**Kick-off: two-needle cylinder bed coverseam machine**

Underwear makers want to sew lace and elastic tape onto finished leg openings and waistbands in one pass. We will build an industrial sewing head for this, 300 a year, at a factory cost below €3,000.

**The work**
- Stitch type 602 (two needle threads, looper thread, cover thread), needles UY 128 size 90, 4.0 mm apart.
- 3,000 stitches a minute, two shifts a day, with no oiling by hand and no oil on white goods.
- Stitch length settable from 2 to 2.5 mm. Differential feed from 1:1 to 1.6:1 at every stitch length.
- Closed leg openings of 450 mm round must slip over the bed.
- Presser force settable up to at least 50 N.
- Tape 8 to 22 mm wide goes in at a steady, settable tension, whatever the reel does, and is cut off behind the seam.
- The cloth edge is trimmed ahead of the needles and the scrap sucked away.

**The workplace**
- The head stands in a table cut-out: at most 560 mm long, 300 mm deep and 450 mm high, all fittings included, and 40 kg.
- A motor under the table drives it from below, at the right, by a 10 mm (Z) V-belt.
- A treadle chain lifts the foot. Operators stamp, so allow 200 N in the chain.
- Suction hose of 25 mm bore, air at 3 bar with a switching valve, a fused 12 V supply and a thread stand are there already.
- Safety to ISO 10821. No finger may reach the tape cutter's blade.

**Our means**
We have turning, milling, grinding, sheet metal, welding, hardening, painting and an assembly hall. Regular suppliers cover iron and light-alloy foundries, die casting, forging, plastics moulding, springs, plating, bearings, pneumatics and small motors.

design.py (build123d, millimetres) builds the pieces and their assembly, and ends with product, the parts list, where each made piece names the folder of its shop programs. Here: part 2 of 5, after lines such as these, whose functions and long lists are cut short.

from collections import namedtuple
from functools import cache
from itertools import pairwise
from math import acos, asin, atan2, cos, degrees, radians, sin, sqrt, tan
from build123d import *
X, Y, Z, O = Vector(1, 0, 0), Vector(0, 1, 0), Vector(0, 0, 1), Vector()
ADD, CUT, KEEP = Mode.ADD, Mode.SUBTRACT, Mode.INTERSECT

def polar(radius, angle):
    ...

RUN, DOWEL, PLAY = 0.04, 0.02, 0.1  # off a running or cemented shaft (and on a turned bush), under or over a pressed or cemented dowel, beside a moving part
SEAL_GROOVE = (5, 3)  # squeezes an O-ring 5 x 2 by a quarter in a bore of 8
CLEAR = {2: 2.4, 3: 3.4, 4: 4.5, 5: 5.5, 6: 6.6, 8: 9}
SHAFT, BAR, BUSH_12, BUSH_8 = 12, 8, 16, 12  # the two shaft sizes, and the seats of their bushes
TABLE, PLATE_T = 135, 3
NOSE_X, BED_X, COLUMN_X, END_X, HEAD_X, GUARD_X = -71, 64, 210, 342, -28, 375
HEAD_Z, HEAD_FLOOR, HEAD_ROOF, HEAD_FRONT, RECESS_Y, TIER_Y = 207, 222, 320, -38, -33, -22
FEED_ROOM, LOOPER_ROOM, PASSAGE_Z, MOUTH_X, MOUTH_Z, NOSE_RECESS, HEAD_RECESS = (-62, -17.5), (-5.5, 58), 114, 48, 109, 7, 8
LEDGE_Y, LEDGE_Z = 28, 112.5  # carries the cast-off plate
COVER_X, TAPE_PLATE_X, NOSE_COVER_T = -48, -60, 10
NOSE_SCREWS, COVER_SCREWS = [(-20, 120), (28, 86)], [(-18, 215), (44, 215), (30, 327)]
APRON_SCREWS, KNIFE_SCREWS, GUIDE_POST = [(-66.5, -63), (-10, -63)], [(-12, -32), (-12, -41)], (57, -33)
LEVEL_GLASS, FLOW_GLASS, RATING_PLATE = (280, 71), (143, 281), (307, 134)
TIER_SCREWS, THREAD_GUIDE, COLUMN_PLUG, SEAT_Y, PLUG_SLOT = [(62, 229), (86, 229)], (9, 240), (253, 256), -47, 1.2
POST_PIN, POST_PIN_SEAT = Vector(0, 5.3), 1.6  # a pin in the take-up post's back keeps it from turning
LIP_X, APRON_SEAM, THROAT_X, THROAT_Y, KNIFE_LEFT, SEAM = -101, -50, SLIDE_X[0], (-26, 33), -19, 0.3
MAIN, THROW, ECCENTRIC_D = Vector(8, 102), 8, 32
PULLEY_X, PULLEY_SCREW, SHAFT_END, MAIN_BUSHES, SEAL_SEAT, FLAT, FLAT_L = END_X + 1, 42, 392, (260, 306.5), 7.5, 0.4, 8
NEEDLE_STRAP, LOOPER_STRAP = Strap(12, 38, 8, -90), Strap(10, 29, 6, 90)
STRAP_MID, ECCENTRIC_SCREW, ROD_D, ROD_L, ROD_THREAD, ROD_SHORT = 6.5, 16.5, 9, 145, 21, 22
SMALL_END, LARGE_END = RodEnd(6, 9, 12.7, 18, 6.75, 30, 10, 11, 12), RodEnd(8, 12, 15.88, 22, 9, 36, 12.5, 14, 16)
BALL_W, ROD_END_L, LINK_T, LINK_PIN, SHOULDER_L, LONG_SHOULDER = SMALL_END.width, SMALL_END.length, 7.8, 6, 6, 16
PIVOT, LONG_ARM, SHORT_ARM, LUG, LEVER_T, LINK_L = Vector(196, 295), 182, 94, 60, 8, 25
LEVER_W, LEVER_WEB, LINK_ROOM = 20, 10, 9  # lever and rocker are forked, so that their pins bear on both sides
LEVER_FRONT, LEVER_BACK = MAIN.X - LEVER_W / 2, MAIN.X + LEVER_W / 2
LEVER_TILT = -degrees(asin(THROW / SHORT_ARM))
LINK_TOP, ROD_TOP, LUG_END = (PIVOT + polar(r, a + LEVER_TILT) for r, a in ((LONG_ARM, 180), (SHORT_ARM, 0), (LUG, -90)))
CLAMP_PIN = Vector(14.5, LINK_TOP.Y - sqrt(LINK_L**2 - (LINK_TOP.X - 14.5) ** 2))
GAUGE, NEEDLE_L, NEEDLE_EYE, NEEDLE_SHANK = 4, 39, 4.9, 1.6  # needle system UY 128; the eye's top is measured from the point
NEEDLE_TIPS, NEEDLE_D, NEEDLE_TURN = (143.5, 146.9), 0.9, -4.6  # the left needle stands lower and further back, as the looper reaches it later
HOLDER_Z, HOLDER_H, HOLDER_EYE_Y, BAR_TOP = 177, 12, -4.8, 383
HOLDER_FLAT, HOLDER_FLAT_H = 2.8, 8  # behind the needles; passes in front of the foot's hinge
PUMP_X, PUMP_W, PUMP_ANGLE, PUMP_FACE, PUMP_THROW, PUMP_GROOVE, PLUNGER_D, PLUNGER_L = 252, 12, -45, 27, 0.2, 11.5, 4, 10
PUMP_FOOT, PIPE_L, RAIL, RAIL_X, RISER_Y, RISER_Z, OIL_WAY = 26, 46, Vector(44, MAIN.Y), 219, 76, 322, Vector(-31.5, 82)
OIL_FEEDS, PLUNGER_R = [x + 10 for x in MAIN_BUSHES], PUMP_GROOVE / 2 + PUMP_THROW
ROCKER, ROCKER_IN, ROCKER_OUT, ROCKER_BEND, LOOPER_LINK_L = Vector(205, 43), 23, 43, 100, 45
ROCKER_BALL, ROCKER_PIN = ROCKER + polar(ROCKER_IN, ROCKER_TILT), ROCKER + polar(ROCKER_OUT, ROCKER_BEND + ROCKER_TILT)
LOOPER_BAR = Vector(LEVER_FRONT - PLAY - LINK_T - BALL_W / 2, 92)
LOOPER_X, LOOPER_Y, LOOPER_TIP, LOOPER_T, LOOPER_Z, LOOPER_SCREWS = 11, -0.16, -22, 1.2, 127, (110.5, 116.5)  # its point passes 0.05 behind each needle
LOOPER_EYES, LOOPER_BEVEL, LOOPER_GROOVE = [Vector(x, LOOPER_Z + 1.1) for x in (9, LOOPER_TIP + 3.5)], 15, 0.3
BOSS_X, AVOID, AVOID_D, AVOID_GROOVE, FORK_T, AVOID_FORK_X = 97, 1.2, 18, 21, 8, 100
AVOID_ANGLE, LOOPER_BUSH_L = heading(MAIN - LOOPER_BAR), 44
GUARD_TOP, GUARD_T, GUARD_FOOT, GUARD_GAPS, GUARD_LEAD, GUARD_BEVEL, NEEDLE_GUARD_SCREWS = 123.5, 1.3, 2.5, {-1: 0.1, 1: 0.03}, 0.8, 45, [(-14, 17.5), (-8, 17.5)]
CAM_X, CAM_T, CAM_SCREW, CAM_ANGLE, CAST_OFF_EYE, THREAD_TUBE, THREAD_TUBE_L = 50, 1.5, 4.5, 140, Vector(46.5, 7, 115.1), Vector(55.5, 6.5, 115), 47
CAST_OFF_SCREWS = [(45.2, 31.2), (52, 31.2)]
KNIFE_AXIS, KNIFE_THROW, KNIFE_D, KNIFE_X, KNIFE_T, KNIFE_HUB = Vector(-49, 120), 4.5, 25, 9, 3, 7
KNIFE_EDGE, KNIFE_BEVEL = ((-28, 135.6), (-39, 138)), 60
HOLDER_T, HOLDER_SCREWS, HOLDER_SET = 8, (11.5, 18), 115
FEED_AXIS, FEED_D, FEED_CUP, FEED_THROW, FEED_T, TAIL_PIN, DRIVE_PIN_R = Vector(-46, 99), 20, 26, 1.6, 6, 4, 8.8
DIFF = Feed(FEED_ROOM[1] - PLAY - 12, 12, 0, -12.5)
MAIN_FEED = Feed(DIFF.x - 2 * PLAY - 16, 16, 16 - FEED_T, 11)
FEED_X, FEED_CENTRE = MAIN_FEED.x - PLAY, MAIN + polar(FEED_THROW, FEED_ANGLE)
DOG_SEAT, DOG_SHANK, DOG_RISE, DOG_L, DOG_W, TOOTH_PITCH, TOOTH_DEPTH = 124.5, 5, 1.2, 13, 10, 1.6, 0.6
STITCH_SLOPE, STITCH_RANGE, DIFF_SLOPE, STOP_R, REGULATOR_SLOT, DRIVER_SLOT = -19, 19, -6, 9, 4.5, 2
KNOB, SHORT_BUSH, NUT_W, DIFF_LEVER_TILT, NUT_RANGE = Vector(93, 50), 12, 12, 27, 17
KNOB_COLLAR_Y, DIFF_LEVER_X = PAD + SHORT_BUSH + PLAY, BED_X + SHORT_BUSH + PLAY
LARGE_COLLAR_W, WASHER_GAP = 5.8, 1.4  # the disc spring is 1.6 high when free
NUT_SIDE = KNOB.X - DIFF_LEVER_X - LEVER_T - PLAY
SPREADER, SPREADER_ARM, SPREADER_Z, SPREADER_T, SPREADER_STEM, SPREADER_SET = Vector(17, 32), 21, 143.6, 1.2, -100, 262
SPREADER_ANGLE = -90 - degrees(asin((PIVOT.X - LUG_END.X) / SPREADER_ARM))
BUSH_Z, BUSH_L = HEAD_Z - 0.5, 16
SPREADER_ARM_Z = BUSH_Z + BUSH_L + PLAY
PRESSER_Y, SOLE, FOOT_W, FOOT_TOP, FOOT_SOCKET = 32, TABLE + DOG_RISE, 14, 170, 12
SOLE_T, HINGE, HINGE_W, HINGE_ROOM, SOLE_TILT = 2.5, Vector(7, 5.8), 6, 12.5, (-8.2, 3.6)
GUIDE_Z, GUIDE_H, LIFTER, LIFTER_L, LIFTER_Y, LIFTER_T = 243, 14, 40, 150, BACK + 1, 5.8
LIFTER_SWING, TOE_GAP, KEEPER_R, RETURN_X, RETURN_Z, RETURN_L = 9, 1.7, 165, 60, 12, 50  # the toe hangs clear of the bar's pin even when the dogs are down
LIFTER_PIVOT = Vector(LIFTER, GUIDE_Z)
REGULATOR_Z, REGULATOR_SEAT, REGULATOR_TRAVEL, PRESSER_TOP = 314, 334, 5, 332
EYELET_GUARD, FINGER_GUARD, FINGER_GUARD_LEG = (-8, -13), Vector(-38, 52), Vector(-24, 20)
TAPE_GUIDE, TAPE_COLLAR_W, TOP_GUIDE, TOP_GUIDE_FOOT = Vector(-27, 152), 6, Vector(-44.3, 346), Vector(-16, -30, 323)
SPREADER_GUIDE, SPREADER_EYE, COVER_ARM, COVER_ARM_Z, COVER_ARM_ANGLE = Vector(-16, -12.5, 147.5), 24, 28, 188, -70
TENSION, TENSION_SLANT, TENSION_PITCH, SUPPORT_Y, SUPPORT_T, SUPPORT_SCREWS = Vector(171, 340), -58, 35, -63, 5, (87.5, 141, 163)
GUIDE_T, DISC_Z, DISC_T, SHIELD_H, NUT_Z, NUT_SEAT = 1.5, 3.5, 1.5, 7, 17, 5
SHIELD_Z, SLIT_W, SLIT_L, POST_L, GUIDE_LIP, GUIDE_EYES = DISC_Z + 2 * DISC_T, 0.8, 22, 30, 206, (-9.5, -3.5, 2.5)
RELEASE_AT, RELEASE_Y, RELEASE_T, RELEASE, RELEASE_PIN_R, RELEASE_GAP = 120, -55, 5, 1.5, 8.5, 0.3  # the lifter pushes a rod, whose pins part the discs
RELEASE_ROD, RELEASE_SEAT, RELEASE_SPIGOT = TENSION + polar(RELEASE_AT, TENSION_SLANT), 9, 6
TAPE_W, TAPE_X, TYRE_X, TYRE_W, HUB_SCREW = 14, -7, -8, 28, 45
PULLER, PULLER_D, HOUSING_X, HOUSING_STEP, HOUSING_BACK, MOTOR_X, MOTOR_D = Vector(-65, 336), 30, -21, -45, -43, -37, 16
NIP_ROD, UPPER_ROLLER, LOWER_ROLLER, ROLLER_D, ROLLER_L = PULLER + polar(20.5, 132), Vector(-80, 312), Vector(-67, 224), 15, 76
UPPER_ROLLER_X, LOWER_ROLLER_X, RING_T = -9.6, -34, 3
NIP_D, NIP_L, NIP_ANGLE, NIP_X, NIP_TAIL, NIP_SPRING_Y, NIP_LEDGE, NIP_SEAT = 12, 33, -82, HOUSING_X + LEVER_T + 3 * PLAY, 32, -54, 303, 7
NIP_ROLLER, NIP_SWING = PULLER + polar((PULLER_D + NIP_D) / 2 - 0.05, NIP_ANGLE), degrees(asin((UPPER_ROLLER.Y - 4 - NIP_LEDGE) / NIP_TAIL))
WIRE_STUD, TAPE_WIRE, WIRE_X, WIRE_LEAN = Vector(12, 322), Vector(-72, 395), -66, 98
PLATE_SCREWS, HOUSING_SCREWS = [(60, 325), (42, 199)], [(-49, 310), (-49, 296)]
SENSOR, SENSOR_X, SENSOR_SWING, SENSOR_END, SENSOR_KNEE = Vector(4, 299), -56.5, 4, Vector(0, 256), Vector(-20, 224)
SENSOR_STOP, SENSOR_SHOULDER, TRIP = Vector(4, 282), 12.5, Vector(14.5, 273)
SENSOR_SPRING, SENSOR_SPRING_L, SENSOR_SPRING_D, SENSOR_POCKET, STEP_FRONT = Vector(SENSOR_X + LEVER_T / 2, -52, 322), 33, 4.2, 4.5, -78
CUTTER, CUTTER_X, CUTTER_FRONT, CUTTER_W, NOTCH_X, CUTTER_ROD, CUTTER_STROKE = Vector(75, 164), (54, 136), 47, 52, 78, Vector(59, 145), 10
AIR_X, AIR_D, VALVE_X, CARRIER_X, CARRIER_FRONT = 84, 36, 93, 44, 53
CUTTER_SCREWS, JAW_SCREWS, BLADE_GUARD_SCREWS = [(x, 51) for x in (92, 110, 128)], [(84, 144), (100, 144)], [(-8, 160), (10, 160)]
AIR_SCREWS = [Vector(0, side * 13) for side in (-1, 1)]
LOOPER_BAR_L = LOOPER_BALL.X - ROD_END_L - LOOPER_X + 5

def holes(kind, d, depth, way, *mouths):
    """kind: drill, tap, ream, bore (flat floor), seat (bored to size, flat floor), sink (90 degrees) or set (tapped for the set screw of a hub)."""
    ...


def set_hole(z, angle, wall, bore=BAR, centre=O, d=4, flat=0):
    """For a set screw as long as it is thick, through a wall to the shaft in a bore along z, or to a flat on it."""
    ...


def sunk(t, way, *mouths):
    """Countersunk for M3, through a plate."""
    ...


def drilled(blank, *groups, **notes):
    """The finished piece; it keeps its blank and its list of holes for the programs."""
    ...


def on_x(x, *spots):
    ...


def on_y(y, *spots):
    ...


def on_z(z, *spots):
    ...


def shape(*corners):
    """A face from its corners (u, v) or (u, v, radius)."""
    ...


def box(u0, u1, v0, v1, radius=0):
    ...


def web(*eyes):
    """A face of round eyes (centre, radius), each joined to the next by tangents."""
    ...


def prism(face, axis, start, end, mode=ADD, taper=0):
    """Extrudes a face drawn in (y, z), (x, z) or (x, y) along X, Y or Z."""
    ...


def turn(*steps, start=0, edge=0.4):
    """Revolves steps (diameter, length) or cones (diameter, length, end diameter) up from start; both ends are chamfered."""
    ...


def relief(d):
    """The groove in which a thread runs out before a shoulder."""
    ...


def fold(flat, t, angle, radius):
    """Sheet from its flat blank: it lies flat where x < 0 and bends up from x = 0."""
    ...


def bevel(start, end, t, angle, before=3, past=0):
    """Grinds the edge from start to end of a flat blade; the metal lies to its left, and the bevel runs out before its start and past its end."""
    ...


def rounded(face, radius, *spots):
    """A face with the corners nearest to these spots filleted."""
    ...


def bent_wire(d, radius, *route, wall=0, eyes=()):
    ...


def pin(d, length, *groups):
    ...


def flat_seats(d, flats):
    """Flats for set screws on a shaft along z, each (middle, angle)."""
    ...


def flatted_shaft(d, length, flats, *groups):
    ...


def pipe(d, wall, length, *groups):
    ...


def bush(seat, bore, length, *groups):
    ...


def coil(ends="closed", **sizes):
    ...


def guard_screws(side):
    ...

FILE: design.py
def make_plug(bore, head):
    with BuildPart() as plug:
        turn((bore - RUN, 6), (head, 3), start=-6, edge=0.8)
        prism(box(-head / 3, head / 3, -1, 1, 0.9), Z, 3 - PLUG_SLOT, 3, CUT)
    return drilled(plug)


def make_small_plug():
    return make_plug(BUSH_8, 14)


def make_large_plug():
    return make_plug(BUSH_12, 22)


def make_column_plug():
    return make_plug(BUSH_12, 36)


# Main shaft and needle drive
def shaft_flats():
    """Under the screws of pulley, large eccentrics and take-up cam, which they time: along the shaft, and the angle."""
    spots = ((CAM_X + CAM_SCREW, 0), (ROCKER_BALL.X - STRAP_MID + ECCENTRIC_SCREW, 0), (PULLEY_X + PULLEY_SCREW, 0), (ROD_TOP.X - STRAP_MID + ECCENTRIC_SCREW, 180))
    return [(round(x - NOSE_X + 2, 1), angle) for x, angle in spots]


def pump_groove():
    return [round(PUMP_X - NOSE_X + 2 + side * (PLUNGER_D / 2 + PLAY), 1) for side in (-1, 1)]


def make_main_shaft():  # straight, with eccentrics in place of cranks
    with BuildPart() as shaft:
        turn((SHAFT - RUN, SHAFT_END - NOSE_X + 2))
        flat_seats(SHAFT, shaft_flats())
        prism(web((O, SHAFT)) - web((polar(PUMP_THROW, PUMP_ANGLE - 90), PUMP_GROOVE / 2)), Z, *pump_groove(), CUT)
    return drilled(shaft, flats=shaft_flats())


def make_pulley():  # groove of 34 degrees for a Z (10 mm) V-belt
    with BuildPart() as pulley:
        turn((30, 5), (72, 3), (72, 3.4, 50), (50, 2.9), (50, 3.4, 72), (72, 35), edge=1)
    return drilled(pulley, holes("ream", SHAFT, 52.7, -Z, (0, 0, 52.7)), holes("bore", 8, 18, -X, (36, 0, PULLEY_SCREW)), set_hole(PULLEY_SCREW, 0, 12, SHAFT, d=6, flat=FLAT))


def eccentric(outer, throw, length, *groups):
    """Its bore lies at -x."""
    return pin(outer, length, holes("ream", SHAFT, length, -Z, (-throw, 0, length)), *groups)


def eccentric_screw(outer, throw, z, **screw):
    return set_hole(z, 0, (outer - SHAFT) / 2 + throw, SHAFT, -X * throw, **screw)


def make_eccentric():
    return eccentric(ECCENTRIC_D - RUN, THROW, 21, eccentric_screw(ECCENTRIC_D, THROW, ECCENTRIC_SCREW, d=6, flat=FLAT))


def make_avoid_eccentric():
    return eccentric(AVOID_D - RUN, AVOID, 51, eccentric_screw(AVOID_D, AVOID, 46))


def make_knife_eccentric():
    length = KNIFE_HUB + FORK_T + PLAY
    return eccentric(KNIFE_D - RUN, KNIFE_THROW, length, eccentric_screw(KNIFE_D, KNIFE_THROW, KNIFE_HUB / 2), holes("ream", 3 - DOWEL, 7, -Z, (DRIVE_PIN_R - KNIFE_THROW, 0, length)))


def make_main_eccentric():  # the raceway of both needle bearings; a pin from the knife's eccentric drives it
    return eccentric(FEED_D, FEED_THROW, round(FEED_ROOM[1] - PLAY - FEED_X, 1), holes("ream", 3 - DOWEL, 7, Z, X * (DRIVE_PIN_R - FEED_THROW)))

def strap(t, neck, d, oil):
    """A jet from the oil rail plays on the funnel in its rim."""
    rim, half = ECCENTRIC_D / 2 + 4.5, d / 2 + 4
    with BuildPart() as piece:
        prism(rounded(web((O, rim)) + box(0, neck, -half, half), 4.5, (rim - 2, half), (rim - 2, -half)), Z, 0, t)
    mouth = polar(rim, oil) + Z * t / 2
    return drilled(piece, holes("ream", ECCENTRIC_D, t, -Z, Z * t), holes("tap", d, min(16, neck - 15), -X, (neck, 0, t / 2)),
                   holes("drill", 3, 5, polar(-1, oil), mouth), holes("sink", 7, 3.5, polar(-1, oil), mouth))


def make_strap():
    return strap(*LOOPER_STRAP)


def make_needle_strap():
    return strap(*NEEDLE_STRAP)


def make_needle_rod():  # pushes with 1.7 kN at top speed
    with BuildPart() as rod:
        end = (LARGE_END.d, ROD_THREAD + 2)
        turn(end, (ROD_D, ROD_L - 2 * end[1]), end)
    return drilled(rod)


def lever_forks():
    """Where each slot's root lies along the lever, and its width."""
    return (LINK_ROOM - LONG_ARM, LINK_T + 2 * PLAY), (SHORT_ARM - LARGE_END.eye / 2 - 2, LARGE_END.width + PLAY)


def make_needle_lever():
    front, rear, lug, step = (-LONG_ARM, 0), (SHORT_ARM, 0), (0, -LUG), (LEVER_W - LEVER_WEB) / 2
    side = rounded(web((front, 6.5), (O, 17), (rear, 8.5)) + web((O, 12), (lug, 6.5)), 9, (-10, -17), (10, -17))
    with BuildPart() as lever:
        prism(side, Z, step, LEVER_W - step)
        prism(web((O, 13)), Z, 0, LEVER_W)
        for (root, width), way in zip(lever_forks(), (-1, 1)):
            prism(side & box(root - 9 * way, root + 30 * way, -20, 20), Z, 0, LEVER_W)
            prism(box(root, root + 30 * way, -20, 20), Z, (LEVER_W - width) / 2, (LEVER_W + width) / 2, CUT)
    return drilled(lever, holes("ream", SHAFT, LEVER_W, Z, O), holes("ream", LINK_PIN - DOWEL, LEVER_W, Z, front), holes("ream", LARGE_END.d - DOWEL, LEVER_W, Z, rear),
                   holes("tap", 6, LEVER_WEB, -Z, (*lug, LEVER_W - step)), set_hole(LEVER_W / 2, 90 - LEVER_TILT, 11.5, SHAFT, d=6, flat=FLAT))  # reached through the oil filler


def make_lever_pin():  # a screw in its rear end draws it out
    return flatted_shaft(SHAFT, 60, [(30, 0)], holes("tap", 6, 14, -Z, Z * 60))


def link(length, first, second):
    return web((O, first)) + web(((length, 0), second)) + box(0, length, -3.5, 3.5)


def make_needle_link():
    with BuildPart() as piece:
        prism(link(LINK_L, 5.5, 5.5), Z, 0, LINK_T)
    oil = holes("drill", 2, 3, X, (-5.5, 0, LINK_T / 2)) + holes("drill", 2, 3, polar(1, 60), X * LINK_L + polar(-5.5, 60) + Z * LINK_T / 2)
    return drilled(piece, holes("ream", LINK_PIN + RUN, LINK_T, Z, O, (LINK_L, 0)), oil)


def make_bar_clamp():
    tip, (near, far) = CLAMP_PIN.X + 6.5, [MAIN.X + side * (LINK_T / 2 + PLAY) for side in (-1, 1)]
    with BuildPart() as clamp:
        prism(shape((-10, -7, 3), (6, -7, 3), (11, LEVER_FRONT, 3), (tip, LEVER_FRONT, 1), (tip, near), (6.2, near, 2.6), (6.2, far, 2.6), (tip, far),
                    (tip, LEVER_BACK, 1), (0, LEVER_BACK, 5), (0, 7.5, 3), (-10, 7.5, 3)), Z, -6.5, 6.5)
    return drilled(clamp, holes("ream", BAR, 13, -Z, Z * 6.5), set_hole(0, 180, 6, d=6), holes("ream", LINK_PIN - DOWEL, LEVER_W, -Y, (CLAMP_PIN.X, LEVER_BACK, 0)))


def make_needle_bar():
    length = BAR_TOP - HOLDER_Z - HOLDER_H
    return pin(BAR - RUN, length, holes("tap", 4, 11, Z, O), holes("tap", 4, 11, -Z, Z * length))


def needle_spots():
    return [Vector(side * GAUGE / 2, 0, z) for side, z in zip((-1, 1), NEEDLE_TIPS)]


def make_needle_holder():  # two upright eyes lead the threads down beside the needles, clear of the spreader
    with BuildPart() as holder:
        turn((14, HOLDER_H), relief(4), (4, 6))
        prism(box(-8, 8, HOLDER_FLAT, 8), Z, 0, HOLDER_FLAT_H, CUT)
    seats = [holes("bore", NEEDLE_SHANK + 0.1, z + NEEDLE_L - HOLDER_Z, Z, (x, 0, 0)) + holes("drill", 1.5, HOLDER_H, Z, (x, HOLDER_EYE_Y, 0)) for x, _, z in needle_spots()]
    return drilled(holder, *seats, holes("tap", 2, 14, X, (-7, 0, 3)))


def make_bar_eyelet():
    with BuildPart() as eyelet:
        prism(box(-13, 13, -4.5, 4.5, 3) - web((O, CLEAR[4] / 2)), Z, 0, GUIDE_T)
        for x in (-9, 9):
            prism(web(((x, 0), 1)), Z, 0, GUIDE_T, CUT)
    return drilled(eyelet)


def make_eyelet_guard():
    return bent_wire(4, 5, (0, 0, 0), (0, 0, 40), (20, 0, 40))


def make_top_guide():  # holds the needle threads off the head
    x, y, _ = TOP_GUIDE_FOOT
    return bent_wire(3, 5, TOP_GUIDE_FOOT, (x, y, TOP_GUIDE.Y), *on_x(x, TOP_GUIDE), *on_x(-x, TOP_GUIDE))


# Oil
def make_main_bush():
    return bush(BUSH_12, SHAFT, 20, holes("drill", 3, 3, -X, (BUSH_12 / 2 + DOWEL, 0, 10)))


def make_pump_body():  # the shaft's eccentric groove carries oil from the inlet below round to the outlet behind; the plunger parts the two
    corner, reach, middle = PUMP_FACE * sqrt(2), (RAIL - MAIN).X, Z * PUMP_W / 2
    face, inward = polar(PUMP_FACE, PUMP_ANGLE) + middle, polar(-1, PUMP_ANGLE)
    with BuildPart() as body:
        prism(shape((-12, 12, 8), (reach + 8, 12, 6), (reach + 8, -8, 6), (corner - 8, -8, 5), (corner - PUMP_FOOT, -PUMP_FOOT, 2), (-12, -PUMP_FOOT, 6)), Z, 0, PUMP_W)
    return drilled(body, holes("ream", SHAFT, PUMP_W, Z, O), holes("drill", 8.1, PUMP_W, Z, X * reach), holes("ream", PLUNGER_D + RUN, PUMP_FACE - 5, inward, face),
                   holes("tap", 5, 7, inward, face), holes("bore", 6.1, 10, Y, middle - Y * PUMP_FOOT), holes("drill", 3, PUMP_FOOT - 5, Y, middle - Y * PUMP_FOOT),
                   holes("drill", 3, reach + 3, -X, middle + X * (reach + 8)))


def make_pump_spring():
    return coil(wire=0.4, outer=3.8, active_coils=6, free_length=8.5, fitted_length=PUMP_FACE - 5 - PLUNGER_L - PLUNGER_R)


def make_oil_pipe():
    return pipe(6, 1, PIPE_L)


def make_oil_rail():  # its holes meter the oil
    length, ports = END_X - RAIL_X, ((3, PUMP_X), (1, ROCKER_BALL.X), (1, ROD_TOP.X), *[(1.5, x) for x in OIL_FEEDS])
    return pipe(8, 1.5, length, holes("tap", 6, 8, Z, O), holes("tap", 6, 8, -Z, Z * length), holes("drill", 1, 2, -X, (4, 0, OIL_FEEDS[0] - RAIL_X)),
                *[holes("drill", d, 2.5, X, (-4, 0, round(x - RAIL_X, 1))) for d, x in ports])


def make_oil_riser():  # up the back; it plays on the wall over the flow glass, and drips on the needle lever's wick
    low, high = Vector(OIL_FEEDS[0], RAIL.Y), Vector(FLOW_GLASS[0], RISER_Z)
    return bent_wire(5, 12, *on_y(RAIL.X + 6, low), *on_y(RISER_Y, low, (low.X, RISER_Z), high), *on_y(RECESS_Y + 10, high), wall=1,
                     eyes=holes("drill", 1.5, 1.5, Z, *on_y(MAIN.X, high - Y * 2.5)))


# Looper
def rocker_fork():
    return ROCKER_IN - SMALL_END.eye / 2 - 1.5, BALL_W + PLAY


def make_rocker():
    ball, top, (root, width) = (ROCKER_IN, 0), polar(ROCKER_OUT, ROCKER_BEND), rocker_fork()
    with BuildPart() as rocker:
        prism(rounded(web((ball, 6), (O, 9), (top, 7)), 4.5, (7.5, 8.3)), Z, 0, LEVER_W)
        prism(box(root, 40, -20, 20), Z, (LEVER_W - width) / 2, (LEVER_W + width) / 2, CUT)
    let_in = LONG_SHOULDER - LINK_T - 2 * PLAY
    return drilled(rocker, holes("ream", BAR, LEVER_W, Z, O), holes("ream", LINK_PIN - DOWEL, LEVER_W, Z, ball), holes("seat", 8, let_in, -Z, top + Z * LEVER_W),
                   holes("tap", 6, LEVER_W - let_in, -Z, top + Z * (LEVER_W - let_in)), set_hole(LEVER_W / 2, 230, 5))


def make_rocker_shaft():  # a screw in its rear end draws it out
    length = LEVER_W + 2 * BUSH_L
    return pin(BAR - RUN, length, holes("tap", 4, 10, -Z, Z * length))


def make_looper_link():
    with BuildPart() as piece:
        prism(link(LOOPER_LINK_L, 7, 6), Z, 0, LINK_T)
    return drilled(piece, holes("ream", 8, LINK_T, Z, O), holes("tap", 6, LINK_T, Z, (LOOPER_LINK_L, 0)))


def make_looper_bush():  # the looper bar's only guide
    return bush(BUSH_8, BAR, LOOPER_BUSH_L)


def make_looper_bar():
    with BuildPart() as bar:
        turn((BAR - RUN, LOOPER_BAR_L), relief(6), (6, 8))
    return drilled(bar)


def fork(reach, d, stroke, screw):
    """Its prongs straddle an eccentric of diameter d, reach away along x."""
    root, half = (reach - stroke, 0), d / 2
    with BuildPart() as piece:
        prism(web((O, 8), (root, half + 5), ((reach + 20, 0), half + 5)), Z, 0, FORK_T)
        prism(box(-10, reach + stroke + 4, -half - 5, half + 5, 2), Z, 0, FORK_T, KEEP)
        prism(web((root, half + 0.01), ((reach + 20, 0), half + 0.01)), Z, 0, FORK_T, CUT)
    return drilled(piece, holes("ream", BAR, FORK_T, -Z, Z * FORK_T), set_hole(FORK_T / 2, screw, 4))


def make_avoid_fork():
    return fork(round((MAIN - LOOPER_BAR).length), AVOID_GROOVE, 2, -112)


def make_avoid_ring():  # the fork carries it along its eccentric
    with BuildPart() as ring:
        turn((25, 2), (AVOID_GROOVE - RUN, FORK_T + 2 * PLAY), (25, 2), start=-2 - PLAY)
    return drilled(ring, holes("ream", AVOID_D, FORK_T + 4 + 2 * PLAY, -Z, Z * (FORK_T + 2 + PLAY)))


def make_looper_holder():  # its set screw faces up, under the slide plate
    face, (low, high) = LOOPER_Y - LOOPER_BAR.X - LOOPER_T / 2, [z - LOOPER_BAR.Y for z in LOOPER_SCREWS]
    with BuildPart() as holder:
        prism(web((O, 8)) + shape((0, 0), (7, 0), (face, 15), (face, 28, 1), (face - 8, 28, 2), (face - 8, 17), (2.5, 6)), Z, -5, 5)
    return drilled(holder, holes("ream", BAR, 10, -Z, Z * 5), set_hole(0, 90, 4), holes("tap", 3, 9, -X, (face, low, 0), (face, high, 0)))


def looper_groove():
    heel, point = LOOPER_EYES
    return point.X, heel.X, heel.Y - 0.4, heel.Y + 0.4


def make_looper():
    left, right, z = LOOPER_X - 4.5, LOOPER_X + 4.5, LOOPER_Z
    with BuildPart() as looper:
        prism(shape((left, 107, 2), (right, 107, 2), (right, z + 3.2, 5), (-16, z + 3, 5), (LOOPER_TIP, z + 1.2), (LOOPER_TIP, z + 0.8), (-20, z), (left, z, 1)), Z, 0, LOOPER_T)
        prism(shape((LOOPER_TIP, 0), (LOOPER_TIP + 1 / tan(radians(LOOPER_BEVEL)), 0), (LOOPER_TIP, 1)), Y, z, z + 4, CUT)  # the point lies on the needles' side
        flat = looper.faces().sort_by(Axis.Z)[-1]
        prism(box(*looper_groove()), Z, LOOPER_T - LOOPER_GROOVE, LOOPER_T, CUT)  # the thread lies in it, clear of the needles
    return drilled(looper, holes("drill", CLEAR[3], LOOPER_T, Z, *[(LOOPER_X, z) for z in LOOPER_SCREWS]), holes("drill", 1, LOOPER_T, Z, *LOOPER_EYES), flat=flat)


def guard_edge(side):
    """The face that steadies the needles, before them (side -1) or behind them (1); the metal lies to its left."""
    off = Y * side * (NEEDLE_D / 2 + GUARD_GAPS[side])
    return [polar(along, NEEDLE_TURN) + off for along in (-5, 4)[::side]]


def needle_guard(side):
    (left, right), top = guard_edge(side)[::side], GUARD_TOP - PASSAGE_Z
    with BuildPart() as guard:
        prism(shape(*[tuple(corner)[:2] for corner in (left, right, right + Y * side * GUARD_T, left + Y * side * GUARD_T)]), Z, 0, top)
        prism(shape(tuple(left)[:2], tuple(right)[:2], (right.X, side * 21.5, 3), (-17.3, side * 21.5, 3), (-17.3, side * 13, 3)), Z, 0, GUARD_FOOT)
        bevel(*[point + Z * (top - GUARD_LEAD) for point in guard_edge(side)], GUARD_LEAD, GUARD_BEVEL)
    return drilled(guard, holes("drill", CLEAR[3], GUARD_FOOT, -Z, *on_z(GUARD_FOOT, *guard_screws(side))))


def make_front_guard():
    return needle_guard(-1)


def make_rear_guard():
    return needle_guard(1)


def make_take_up_cam():  # draws in 24 mm of looper thread as the needles come down, and sheds it when both are in its triangle
    with BuildPart() as cam:
        prism(web((O, 10), ((17.5, 0), 1.5)), Z, 0, CAM_T)
        prism(web((O, 10)), Z, 0, 7.5)
    return drilled(cam, holes("ream", SHAFT, 7.5, -Z, Z * 7.5), set_hole(CAM_SCREW, 90 - CAM_ANGLE, 4, SHAFT, flat=FLAT))


def make_cast_off_plate():  # the cam drives the thread back along it, until the cam's tip sinks through its slot
    x, y, z = CAST_OFF_EYE
    left, right = CAM_X - 0.8, CAM_X + CAM_T + 0.8
    with BuildPart() as plate:
        prism(shape((x - 1, y - 5), (left, y - 5), (left, 25, 1.4), (right, 25, 1.4), (right, 11), (56, 11), (56, 34.5, 4), (42, 34.5, 1), (42, 27, 1), (x - 1, 27, 1.5)), Z, 0, GUIDE_T)
        prism(box(x - 1, x + 1, y - 5, y + 5), Z, 0, 5)
    return drilled(plate, holes("drill", CLEAR[3], GUIDE_T, -Z, *on_z(GUIDE_T, *CAST_OFF_SCREWS)), holes("drill", 1.6, 2, X, (x - 1, y, z - LEDGE_Z)))


def make_thread_tube():  # leads the looper thread in to the cam
    return pipe(4, 0.5, THREAD_TUBE_L)


# Feed
def feed_bar(feed):
    half, eye = DOG_L / 2 + 1, FEED_CUP / 2 + 4
    side = web((FEED_CENTRE, eye), (FEED_AXIS, 6)) + box(feed.dog_y - half, feed.dog_y + half, MAIN.Y, DOG_SEAT)
    side = rounded(side, 3.5, *[(feed.dog_y + way * half, DOG_SEAT - 7) for way in (-1, 1)])
    with BuildPart() as bar:
        prism(side, Z, feed.tail, feed.tail + FEED_T)
        prism(side & box(-25, 40, 70, 140), Z, 0, feed.width)
    seats = [(feed.dog_y, DOG_SEAT, spot.X - feed.x) for spot in dog_screws(feed)]
    return drilled(bar, holes("ream", FEED_CUP - 0.03, feed.width, Z, FEED_CENTRE), holes("ream", TAIL_PIN - DOWEL, FEED_T, Z, FEED_AXIS + Z * feed.tail), holes("tap", 3, 6.5, -Y, *seats))


def make_main_feed_bar():
    return feed_bar(MAIN_FEED)


def make_diff_feed_bar():
    return feed_bar(DIFF)


def dog_screws(feed):
    return [Vector(feed.x + share * feed.width, 0, DOG_SHANK) for share in (0.25, 0.75)]


def tooth_gaps():
    return [(k - 3.5) * TOOTH_PITCH for k in range(8)]


def feed_dog(feed):
    top = SOLE - DOG_SEAT - 0.1
    with BuildPart() as dog:
        prism(shape((feed.x, 0), (DOG_W / 2, 0), (DOG_W / 2, top), (-DOG_W / 2, top), (-DOG_W / 2, DOG_SHANK, 1), (feed.x, DOG_SHANK)), Y, -DOG_L / 2, DOG_L / 2)
        for y in tooth_gaps():
            prism(shape((y - TOOTH_DEPTH, top), (y, top - TOOTH_DEPTH), (y + TOOTH_DEPTH, top)), X, -DOG_W, DOG_W, CUT)
    return drilled(dog, holes("drill", CLEAR[3], DOG_SHANK, -Z, *dog_screws(feed)))


def make_main_dog():
    return feed_dog(MAIN_FEED)


def make_diff_dog():
    return feed_dog(DIFF)


def tail_slot(end):
    prism(box(-10, 10, -TAIL_PIN / 2 - 0.03, TAIL_PIN / 2 + 0.03), Z, end - REGULATOR_SLOT, end, CUT)


def make_stitch_regulator():
    length = round(MAIN_FEED.x + MAIN_FEED.tail - PLAY - NOSE_X, 1)
    with BuildPart() as regulator:
        turn((26, 5), (SHAFT - RUN, length), start=-5)
        tail_slot(length)
        prism(box(-5, 5, -1, 1, 0.9), Z, -5, DRIVER_SLOT - 5, CUT)
        with BuildSketch():
            SlotArc(CenterArc(O, STOP_R, -90 - STITCH_RANGE + 0.3, 2 * STITCH_RANGE - 0.6), 3.1)
        extrude(amount=-5, mode=CUT)
    return drilled(regulator)


def make_diff_shaft():
    length = DIFF_LEVER_X + LEVER_T - DIFF.x - FEED_T - PLAY
    with BuildPart() as shaft:
        turn((SHAFT - RUN, length))
        tail_slot(length)
    return drilled(shaft)


def collar(outer, bore, width):
    return pin(outer, width, holes("ream", bore, width, -Z, Z * width), set_hole(width / 2, 0, (outer - bore) / 2, bore))


def make_large_collar():  # its full face takes the disc spring's rim
    with BuildPart() as ring:
        turn((25, LARGE_COLLAR_W - 0.8), (25, 0.8, 22), edge=0)
    return drilled(ring, holes("ream", SHAFT, LARGE_COLLAR_W, -Z, Z * LARGE_COLLAR_W), set_hole(2.7, 0, 6.5, SHAFT))


def make_collar():
    return collar(16, BAR, 8)


def make_diff_lever():
    with BuildPart() as lever:
        prism(web((O, 9), ((64, 0), 6)), Z, 0, LEVER_T)
        prism(web(((48, 0), TAIL_PIN / 2 + 0.03), ((65, 0), TAIL_PIN / 2 + 0.03)), Z, 0, LEVER_T, CUT)
    return drilled(lever, holes("ream", SHAFT, LEVER_T, -Z, Z * LEVER_T), set_hole(LEVER_T / 2, -DIFF_LEVER_TILT, 16, SHAFT))  # faces down, to the open sump


def make_diff_nut():
    with BuildPart() as nut:
        prism(box(-NUT_SIDE, 7, -7, 7, 1), Z, -NUT_W / 2, NUT_W / 2)
    return drilled(nut, holes("tap", 8, NUT_W, -Z, Z * NUT_W / 2), holes("ream", TAIL_PIN - DOWEL, 5, X, (-NUT_SIDE, 0, 0)))


def make_diff_knob():
    with BuildPart() as knob:
        turn((24, 13), (28, 8), (BAR - RUN, 5), SEAL_GROOVE, (BAR - RUN, 12), relief(8), (BAR - RUN, 55), start=-21, edge=0.8)
    return drilled(knob)

def make_knob_bush():  # solid, so that no oil seeps round the O-ring, for which it has a lead-in
    return bush(BUSH_8, BAR, SHORT_BUSH, holes("sink", 9.6, 4.8, -Z, Z * SHORT_BUSH))

# Trimmer; it can't be disengaged
def make_knife_fork():
    return fork(round((MAIN - KNIFE_AXIS).length), KNIFE_D, 5, 103)


def make_knife_shaft():
    length = KNIFE_X - NOSE_X - 1
    return flatted_shaft(BAR, length, [(length - HOLDER_T / 2, 0)])


def make_blade_holder():  # for the upper knife and for the spreader
    with BuildPart() as holder:
        prism(web((O, 8), ((HOLDER_SCREWS[1], 0), 4.5)), Z, 0, HOLDER_T)
    return drilled(holder, holes("ream", BAR, HOLDER_T, Z, O), holes("tap", 3, HOLDER_T, Z, *[(x, 0) for x in HOLDER_SCREWS]), set_hole(HOLDER_T / 2, HOLDER_SET, 4, flat=FLAT))


def make_upper_knife():  # its shank stays on the lower knife's edge as a pilot
    (y0, z0), (y1, z1) = KNIFE_EDGE
    with BuildPart() as knife:
        prism(shape((-42, 115, 2), (-22, 115, 4), (-22, 144, 4), (y1, 144, 2), (y1, z1), (y0, z0), (y0, 125, 2), (-42, 125, 2)), Z, 0, KNIFE_T)
        flat = knife.faces().sort_by(Axis.Z)[0]
        bevel(*KNIFE_EDGE[::-1], KNIFE_T, KNIFE_BEVEL)
    return drilled(knife, holes("drill", CLEAR[3], KNIFE_T, Z, *[KNIFE_AXIS + X * x for x in HOLDER_SCREWS]), flat=flat)


def make_lower_knife():
    with BuildPart() as knife:
        under = PLATE_T / tan(radians(KNIFE_BEVEL))
        prism(shape((KNIFE_LEFT, 0), (KNIFE_X - under, 0), (KNIFE_X, PLATE_T), (KNIFE_LEFT, PLATE_T)), Y, APRON_SEAM, THROAT_Y[0] - SEAM)
    return drilled(knife, sunk(PLATE_T, -Z, *on_z(PLATE_T, *KNIFE_SCREWS)))


# Spreader, driven from the needle lever and not by a belt
def make_spreader_shaft():  # its flats lie inside blade holder and arm; the spreader rod's length sets the swing's place
    length, between = round(SPREADER_ARM_Z + LEVER_T - SPREADER_Z - 2), round(SPREADER_ANGLE + SPREADER_SET - SPREADER_STEM - HOLDER_SET, 1)
    return flatted_shaft(BAR, length, [(SPREADER_T + HOLDER_T / 2 - 2, 0), (length - LEVER_T / 2, between)])


def make_spreader_arm():
    with BuildPart() as arm:
        prism(web((O, 8), ((SPREADER_ARM, 0), 6)), Z, 0, LEVER_T)
    return drilled(arm, holes("ream", BAR, LEVER_T, Z, O), holes("tap", 6, LEVER_T, Z, (SPREADER_ARM, 0)), set_hole(LEVER_T / 2, SPREADER_SET, 4, flat=FLAT))


def make_spreader():
    with BuildPart() as spreader:
        with BuildSketch():
            add(web(((8, 0), 4), ((39.5, 0), 3.5)))
            SlotArc(CenterArc(O, 41, 0, -27), 4)
            with Locations(polar(42.5, -28.5)):
                Circle(1.2, mode=CUT)  # the notch that carries the cover thread
        extrude(amount=SPREADER_T)
    return drilled(spreader, holes("drill", CLEAR[3], SPREADER_T, Z, *[(x, 0) for x in HOLDER_SCREWS]))


def make_spreader_guide():
    return bent_wire(3, 6, (0, 0, HEAD_Z + 8 - SPREADER_GUIDE.Z), O, (SPREADER_EYE + 3, 0, 0), eyes=holes("drill", 1.2, 3, Z, (SPREADER_EYE, 0, -1.5)))


def make_cover_take_up():  # swings with the spreader, and draws in the thread that this lets go
    with BuildPart() as arm:
        prism(web((O, 8), ((COVER_ARM, 0), 3.5)), Z, 0, LEVER_T)
    return drilled(arm, holes("ream", BAR, LEVER_T, Z, O), holes("drill", 2, LEVER_T, Z, (COVER_ARM, 0)), set_hole(LEVER_T / 2, 180, 4))


# Foot
def make_presser_bar():
    return pin(BAR - RUN, PRESSER_TOP - FOOT_TOP + FOOT_SOCKET, holes("tap", 4, BAR, X, (-BAR / 2, 0, FOOT_SOCKET / 2)))


def make_presser_guide():
    with BuildPart() as guide:
        prism(box(-8, 7, -7, 16, 3), Z, -GUIDE_H / 2, GUIDE_H / 2)
    return drilled(guide, holes("ream", BAR, GUIDE_H, -Z, Z * GUIDE_H / 2), set_hole(0, 180, 4), holes("ream", 6 - DOWEL, 9, -Y, (0, 16, 0)))


def make_foot_regulator():
    length = REGULATOR_SEAT + REGULATOR_TRAVEL - REGULATOR_Z
    with BuildPart() as screw:
        turn((14, length - relief(14)[1]), relief(14), (20, 8), edge=1)
    return drilled(screw, holes("ream", BAR, length + 8, Z, O))


def make_presser_foot():
    (y, z, _), heel, toe = HINGE, [(-22, 3), (-15, 0, 10), (21, 0, 1), (21, SOLE_T)], [(-14.5, SOLE_T, 8), (-21, 5.2)]
    with BuildPart() as foot:
        prism(shape(*heel, *toe), X, -FOOT_W / 2, FOOT_W / 2)
        prism(shape(*heel, (y + 2.8, SOLE_T, 2.2), (y + 2.8, z + 3, 2.7), (y - 2.8, z + 3, 2.7), (y - 2.8, SOLE_T, 2.2), *toe), X, -HINGE_W / 2, HINGE_W / 2)
        prism(box(-4.5, 4.5, -1.8, 1.8, 1.7), Z, 0, 3, CUT)
    return drilled(foot, holes("drill", 3 + PLAY, HINGE_W, -X, *on_x(HINGE_W / 2, HINGE)))


def make_foot_shank():  # its slot is open to the right: with its screw out, the foot comes off sideways
    top, y, (front, crown, _) = FOOT_TOP - SOLE, PRESSER_Y, HINGE + Vector(-3, 3)
    floor = top - FOOT_SOCKET
    with BuildPart() as shank:
        prism(shape((front, SOLE_T + 0.4), (20, SOLE_T + 0.8, 4), (y + 1, 10, 4), (y + 7, floor - 3, 3), (y + 7, top), (y - 7, top), (y - 7, 13, 5), (12, crown, 5), (front, crown, 2.5)), X, -FOOT_W / 2, FOOT_W / 2)
        prism(box(-(HINGE_W + PLAY) / 2, (HINGE_W + PLAY) / 2, 0, HINGE_ROOM), Z, 0, 12, CUT)
        prism(web(((0, y), BAR / 2), ((FOOT_W, y), BAR / 2)), Z, floor, top, CUT)
    return drilled(shank, holes("ream", 3 - DOWEL, FOOT_W, -X, *on_x(FOOT_W / 2, HINGE)), holes("drill", CLEAR[4], 4, X, (-FOOT_W / 2, y, top - FOOT_SOCKET / 2)))


def make_lifter_lever():
    toe, tail = -3 - TOE_GAP, (RELEASE_ROD - LIFTER_PIVOT).X + 9
    with BuildPart() as lever:
        with BuildSketch():
            add(shape((-LIFTER - 7, toe, 1), (-LIFTER - 7, toe - 9, 3), (0, -15, 20), (KEEPER_R + 9, -8, 4), (KEEPER_R + 12, 17, 4), (tail, 17, 2), (tail, 34, 4),
                      (KEEPER_R - 10, 34, 4), (KEEPER_R - 25, RETURN_Z, 10), (-11, RETURN_Z, 8), (-20, toe, 4)))
            SlotArc(CenterArc(O, KEEPER_R, 0.05, LIFTER_SWING - 0.1), 5.25, mode=CUT)  # its ends are the lever's stops
        extrude(amount=LIFTER_T)
    return drilled(lever, holes("ream", 8, LIFTER_T, Z, O), holes("drill", 4, LIFTER_T, Z, (LIFTER_L, -2)), holes("drill", 2, LIFTER_T, Z, (RETURN_X, RETURN_Z - 3)))


def make_lifter_spring():  # holds lever and chain up with 13 N
    return coil("hooks", wire=0.8, outer=6, active_coils=32, free_length=36, fitted_length=RETURN_L)


def make_finger_guard():  # runs on across the front of the foot, where it leads the tape under the toe
    return bent_wire(4, 5, *on_z(194, FINGER_GUARD), *on_z(180, FINGER_GUARD, FINGER_GUARD_LEG), *on_z(TAPE_GUIDE.Y, FINGER_GUARD_LEG), *on_x(FINGER_GUARD_LEG.X, TAPE_GUIDE), *on_x(19, TAPE_GUIDE))


def make_tape_collar():  # two are set to the tape's width, 7 to 25
    return collar(12, 4 + RUN, TAPE_COLLAR_W)


def make_presser_spring():  # 42 N as set, 60 N with the regulator right down
    return coil(wire=1.6, outer=13, active_coils=12, free_length=75.5, fitted_length=REGULATOR_Z - GUIDE_Z - GUIDE_H / 2)


# Tensions and thread guides
def release_pins():
    return [(k * TENSION_PITCH + side * RELEASE_PIN_R, 0) for k in range(4) for side in (-1, 1)]


def make_tension_support():
    with BuildPart() as support:
        prism(shape((-13, -11, 8), (177, -11, 4), (177, 11, 4), (-13, 11, 8)), Z, 0, SUPPORT_T)
    screws = [(along, 0, SUPPORT_T) for along in SUPPORT_SCREWS]
    return drilled(support, holes("tap", 4, SUPPORT_T, Z, *[(k * TENSION_PITCH, 0) for k in range(4)]),
                   holes("drill", CLEAR[4], SUPPORT_T, -Z, *screws), holes("sink", 9.1, 4.55, -Z, *screws), holes("drill", CLEAR[2], SUPPORT_T, Z, *release_pins()))


def make_release_bar():
    with BuildPart() as bar:
        prism(web((release_pins()[0], 5), ((SUPPORT_SCREWS[0], 0), 10), ((RELEASE_AT, 0), 8)), Z, 0, RELEASE_T)
    return drilled(bar, holes("ream", 2 - DOWEL, RELEASE_T, Z, *release_pins()), holes("drill", 9, RELEASE_T, Z, (SUPPORT_SCREWS[0], 0)),
                   holes("ream", RELEASE_SPIGOT, RELEASE_T, Z, (RELEASE_AT, 0)))


def make_release_rod():  # pressed into the release bar up to its shoulder, which takes the push
    with BuildPart() as rod:
        turn((RELEASE_SPIGOT + RUN, RELEASE_T), (BAR - RUN, LIFTER_Y + PLAY + RELEASE - 2 - RELEASE_Y), (BAR - RUN, 2, 2))
    return drilled(rod, holes("bore", 4, RELEASE_SEAT, Z, O))


def make_release_spring():  # keeps the pins clear of the discs
    return coil(wire=0.4, outer=3.7, active_coils=7, free_length=15, fitted_length=RELEASE_Y - RELEASE_T - SUPPORT_Y + RELEASE_SEAT)


def make_tension_guide():
    with BuildPart() as guide:
        flat = shape((-38, -16, 5), (-18, -16, 5), (-7, -4, 4), (14, -4, 3), (14, 4, 3), (-11, 4, 4), (-20, -3, 4), (-38, -3, 5))
        notes = fold(flat - web(((-31, -9.5), CLEAR[4] / 2)) - web(((10, 0), 1.2)), GUIDE_T, 30, 3)
    return drilled(guide, **notes)


def make_tension_post():  # split, and sprung open a little to brake its nut; driven home like a stud, with two nuts
    tip = DISC_Z + POST_L
    with BuildPart() as post:
        turn((4, SUPPORT_T), relief(4), (10, DISC_Z - GUIDE_T), (5, POST_L), start=-SUPPORT_T)
        prism(box(-5, 5, -SLIT_W / 2, SLIT_W / 2), Z, tip - SLIT_L, tip, CUT)
    return drilled(post)


def make_tension_disc(*groups):
    with BuildPart() as disc:
        turn((20, DISC_T - 0.8, 26), (26, 0.8), edge=0)
    return drilled(disc, holes("drill", 5.2, DISC_T, -Z, Z * DISC_T), *groups)


def make_inner_disc():  # two release pins pass through it
    return make_tension_disc(holes("drill", CLEAR[2], DISC_T, -Z, *[(side * RELEASE_PIN_R, 0, DISC_T) for side in (-1, 1)]))


def make_spring_shield():
    with BuildPart() as shield:
        turn((25, SHIELD_H), edge=0.8)
    return drilled(shield, holes("bore", 12, SHIELD_H - DISC_T, -Z, Z * SHIELD_H), holes("drill", 5.2, SHIELD_H, -Z, Z * SHIELD_H))


def make_tension_spring():
    return coil(wire=0.7, outer=9, active_coils=6, free_length=18, fitted_length=NUT_Z + NUT_SEAT - SHIELD_Z - DISC_T)


def make_tension_nut():
    with BuildPart() as nut:
        turn((24, 5), (24, 15, 16), edge=0.6)
    return drilled(nut, holes("bore", 10, NUT_SEAT, Z, O), holes("bore", 9, 6, -Z, Z * 20), holes("tap", 5, 9, -Z, Z * 14))


def make_take_up_post():
    with BuildPart() as post:
        prism(shape((-10, -18, 2), (7, -18, 4), (7, 14, 4), (-4, 18), (-4, 87, 1), (-10, 87, 1)) - web((O, CLEAR[5] / 2)), Z, 0, 2.5)
        for spot in ((-7, 83), (-7, 77), (0, -13)):
            prism(web((spot, 1.25)), Z, 0, 2.5, CUT)
    return drilled(post, holes("bore", 2 + PLAY, POST_PIN_SEAT, Z, POST_PIN))


def make_thread_eyelet():  # bent, so that its eye stands off the casting
    with BuildPart() as eyelet:
        notes = fold(web(((-8, 0), 5.5), ((12, 0), 3)) - web(((-8, 0), CLEAR[5] / 2)) - web(((12, 0), 1.2)), GUIDE_T, 40, GUIDE_T)
    return drilled(eyelet, **notes)


def make_thread_guide():  # its lip, under the head's edge, has an eye for each of the three upper threads
    screw = GUIDE_LIP - THREAD_GUIDE[1]
    with BuildPart() as guide:
        flat = box(screw - 7, 11, -13, 6, 1) - web(((screw, 0), CLEAR[5] / 2)) - [web(((7.5, y), 1.2)) for y in GUIDE_EYES]
        notes = fold(flat, GUIDE_T, 90, GUIDE_T)
    return drilled(guide, **notes)


def make_guide_post():
    with BuildPart() as post:
        turn((5, 8), (relief(5)[0], PLATE_T), (10, 43), start=-8 - PLATE_T, edge=0.6)
    return drilled(post, holes("drill", 3, 10, X, (-5, 0, 6)))  # for a tommy bar


# Tape unit
def make_tape_plate():
    with BuildPart() as plate:
        prism(shape((-56, 279, 2), (-4, 279), (4, 203, 4), (26, 188, 4), (64, 188, 4), (70, 337, 4), (-56, 337, 2)), Z, 0, PLATE_T)
        for spot, d in ((SENSOR, 6.4), (WIRE_STUD, CLEAR[4]), *((spot, CLEAR[5]) for spot in (*PLATE_SCREWS, *COVER_SCREWS[1:]))):  # the last two pass a key to the head cover's screws
            prism(web((spot, d / 2)), Z, 0, PLATE_T, CUT)
        with BuildSketch():
            SlotArc(CenterArc(SENSOR, 22, 115, 45), 2.5)
            with Locations((12, 259)):
                SlotOverall(16, 3, rotation=90)
        extrude(amount=PLATE_T, mode=CUT)
    return drilled(plate, sunk(PLATE_T, Z, *HOUSING_SCREWS))


def make_motor_housing():
    left = TAPE_PLATE_X + PLATE_T
    with BuildPart() as housing:
        side = shape((-85, 358, 3), (-95, 314, 3), (-50, 287, 3), (HOUSING_BACK, 287, 1), (HOUSING_BACK, 352, 4))
        prism(side, X, HOUSING_STEP, HOUSING_X)
        prism(side & box(-61, 0, 0, NIP_LEDGE), X, HOUSING_X, HOUSING_X + 10)  # seats the nip lever's spring
        prism(shape((STEP_FRONT, 347, 5), (STEP_FRONT, 315, 5), (-56, 291, 3), (HOUSING_BACK, 291, 1), (HOUSING_BACK, 347, 1)), X, left, HOUSING_STEP)
    return drilled(
        housing, holes("bore", MOTOR_D, 28, X, *on_x(left, PULLER)), holes("ream", BUSH_8, 9, -X, *on_x(HOUSING_X, PULLER)),
        holes("ream", 6, 16, -X, *on_x(HOUSING_X, NIP_ROD, UPPER_ROLLER)), holes("tap", 3, 9, X, *on_x(left, *HOUSING_SCREWS)),
        holes("bore", SENSOR_POCKET, 18, -Y, (SENSOR_SPRING.X, HOUSING_BACK, SENSOR_SPRING.Z)), holes("tap", 4, 17, Y, (SENSOR_SPRING.X, STEP_FRONT, SENSOR_SPRING.Z)),
        holes("bore", 6.5, NIP_SEAT, -Z, (HOUSING_X + PLAY + LEVER_T / 2, NIP_SPRING_Y, NIP_LEDGE)),
        holes("tap", 4, 15, -Y, (MOTOR_X - 4.5, HOUSING_BACK, PULLER.Y)), holes("tap", 4, 7.5, Y, (-29, -88, NIP_ROD.Y)))


def make_puller_shaft():  # its flat lies inside the hub
    return flatted_shaft(BAR, 125, [(HOUSING_X + HUB_SCREW - MOTOR_X - 1, 180)], holes("ream", 3, 11, Z, O), holes("tap", 2, 3, -Y, (0, 4, 3.5)))


def make_puller_hub():
    with BuildPart() as hub:
        turn((14, TYRE_X - HOUSING_X - PLAY), (20, 37))
    return drilled(hub, holes("ream", BAR, 49.9, -Z, Z * 49.9), set_hole(HUB_SCREW, 90, 6, flat=FLAT))


def make_nip_rod():
    return pin(6 - RUN, 90)


def make_tape_finger():
    with BuildPart() as finger:
        prism(web(((-2, 0), 4.5), (O, 5.2), ((14, 0), 4)), Z, 0, LEVER_T)
    return drilled(finger, holes("ream", 6, LEVER_T, Z, O), set_hole(LEVER_T / 2, 180, 3.5, 6))


def make_roller_axle():
    return pin(6 - RUN, UPPER_ROLLER_X + ROLLER_L + RING_T + 1 - HOUSING_X + 14)


def roller(d, length):
    with BuildPart() as piece:
        turn((d, length), edge=0.6)
    return drilled(piece, holes("drill", 6.3, length, -Z, Z * length))


def make_guide_roller():
    return roller(ROLLER_D, ROLLER_L)


def make_nip_roller():  # presses the tape on the tyre from below, and yields to a splice
    return roller(NIP_D, NIP_L)


def make_nip_axle():
    return pin(6 - RUN, 45)


def make_nip_lever():  # lifting its front end opens the nip by 2.8
    with BuildPart() as lever:
        prism(web((UPPER_ROLLER, 6.5), (NIP_ROLLER, 6)) + web((UPPER_ROLLER - X * 14, 4), (UPPER_ROLLER + X * NIP_TAIL, 4)), Z, 0, LEVER_T)
    return drilled(lever, holes("ream", 6, LEVER_T, Z, UPPER_ROLLER, NIP_ROLLER), holes("bore", 6.5, 2, Y, (NIP_SPRING_Y, UPPER_ROLLER.Y - 4, LEVER_T / 2)))


def make_nip_spring():  # 10 N at the nip
    return coil(wire=0.7, outer=6, active_coils=7, free_length=17, fitted_length=UPPER_ROLLER.Y - 2 - NIP_LEDGE + NIP_SEAT)


def make_end_ring():
    with BuildPart() as ring:
        turn((10, RING_T))
    return drilled(ring, holes("drill", 6.1, RING_T, -Z, Z * RING_T))


def make_wire_stud():
    with BuildPart() as stud:
        turn((4, 6), relief(4), (12, 14), start=-7.5)
    return drilled(stud, holes("drill", 5.1, 12, -X, (6, 0, TAPE_PLATE_X - WIRE_X)), holes("tap", 4, 6.5, -Z, Z * 14))


def make_tape_wire():
    foot, knee = (WIRE_STUD + polar(along, WIRE_LEAN) for along in (-8, 66))
    return bent_wire(5, 12, *on_x(WIRE_X, foot, knee, (-42, 398), TAPE_WIRE), *on_x(50, TAPE_WIRE))

def make_sensor_lever():
    down = (SENSOR_KNEE - SENSOR_END).normalized()
    with BuildPart() as lever:
        prism(web((SENSOR, 9), (SENSOR - Y * 31, 9)), Z, 0, LEVER_T)
        prism(shape(*[tuple(SENSOR_END - down * back + Vector(-down.Y, down.X) * side)[:2] for back, side in ((0, -6), (0, 6), (15, 6), (15, -6))]), Z, 0, LEVER_T)
        prism(shape((-2, 294), (2, 305), (-10, 316, 4), (-10, 339, 3), (30, 354, 3), (28, 361, 3), (-22, 343, 4), (-22, 312, 4)), Z, 0, LEVER_T)
    stop_play = (SENSOR - SENSOR_STOP).length * radians(SENSOR_SWING)
    return drilled(lever, holes("ream", 6, LEVER_T, Z, SENSOR), holes("drill", 5.2, LEVER_T, Z, SENSOR_STOP - X * stop_play / 2),
                   holes("drill", 6.1, 11, -down, SENSOR_END + Z * LEVER_T / 2), holes("bore", SENSOR_POCKET, 3, X, (-22, SENSOR_SPRING.Z, LEVER_T / 2)),
                   holes("tap", 4, 18, X, (SENSOR.X - 9, TRIP.Y, LEVER_T / 2)))  # a screw with a locking patch sets where the switch trips


def make_sensor_arm():
    inside = SENSOR_END - (SENSOR_KNEE - SENSOR_END).normalized() * 10
    return bent_wire(6, 14, *on_x(SENSOR_X + LEVER_T / 2, inside, SENSOR_KNEE, LOWER_ROLLER), *on_x(LOWER_ROLLER_X + ROLLER_L + RING_T + 1, LOWER_ROLLER))


def make_sensor_spring():  # a screw sets it to between 2.4 and 8 N, and so the tape's tension
    return coil(wire=0.5, outer=SENSOR_SPRING_D, active_coils=24, free_length=43.5, fitted_length=SENSOR_SPRING_L)


def make_spring_pin():  # between that screw and its spring
    with BuildPart() as piece:
        turn((SENSOR_SPRING_D, 3), (3, 16), start=-3)
    return drilled(piece)


def make_sensor_knob():  # the lever's pivot; its shoulder seats on the head cover
    with BuildPart() as knob:
        turn((5, 8), relief(5), (6 - RUN, SENSOR_SHOULDER), (15, 3.5), (10, 6), (17, 7), start=-8 - relief(5)[1], edge=0.6)
    return drilled(knob)


# Tape cutter and suction
def make_cutter_body():
    (left, right), top = CUTTER_X, TABLE + CUTTER_W
    with BuildPart() as body:
        prism(box(CUTTER_FRONT, CUTTER_FRONT + CUTTER_W, TABLE, top, 2), X, left, right)
        prism(shape((30, 120), (65, 120), (65, 156, 6.5), (30, 156)), X, left, NOTCH_X, CUT)
    mounts = on_x(left, *[CUTTER + spot for spot in AIR_SCREWS])
    return drilled(
        body, holes("bore", AIR_D, right - AIR_X, -X, *on_x(right, CUTTER)), holes("drill", 12, AIR_X - left, X, *on_x(left, CUTTER)),
        holes("ream", BAR, right - NOTCH_X, X, *on_x(NOTCH_X, CUTTER_ROD)), holes("drill", 12, 12, Y, (VALVE_X, CUTTER_FRONT, CUTTER.Y)),
        holes("tap", 3, 8, Z, *on_z(TABLE, *CUTTER_SCREWS)), holes("tap", 3, 6.5, Y, *on_y(CUTTER_FRONT, *JAW_SCREWS)),
        holes("bore", 8, AIR_X - 8 - left, X, *mounts), holes("drill", CLEAR[4], AIR_X - left, X, *mounts))
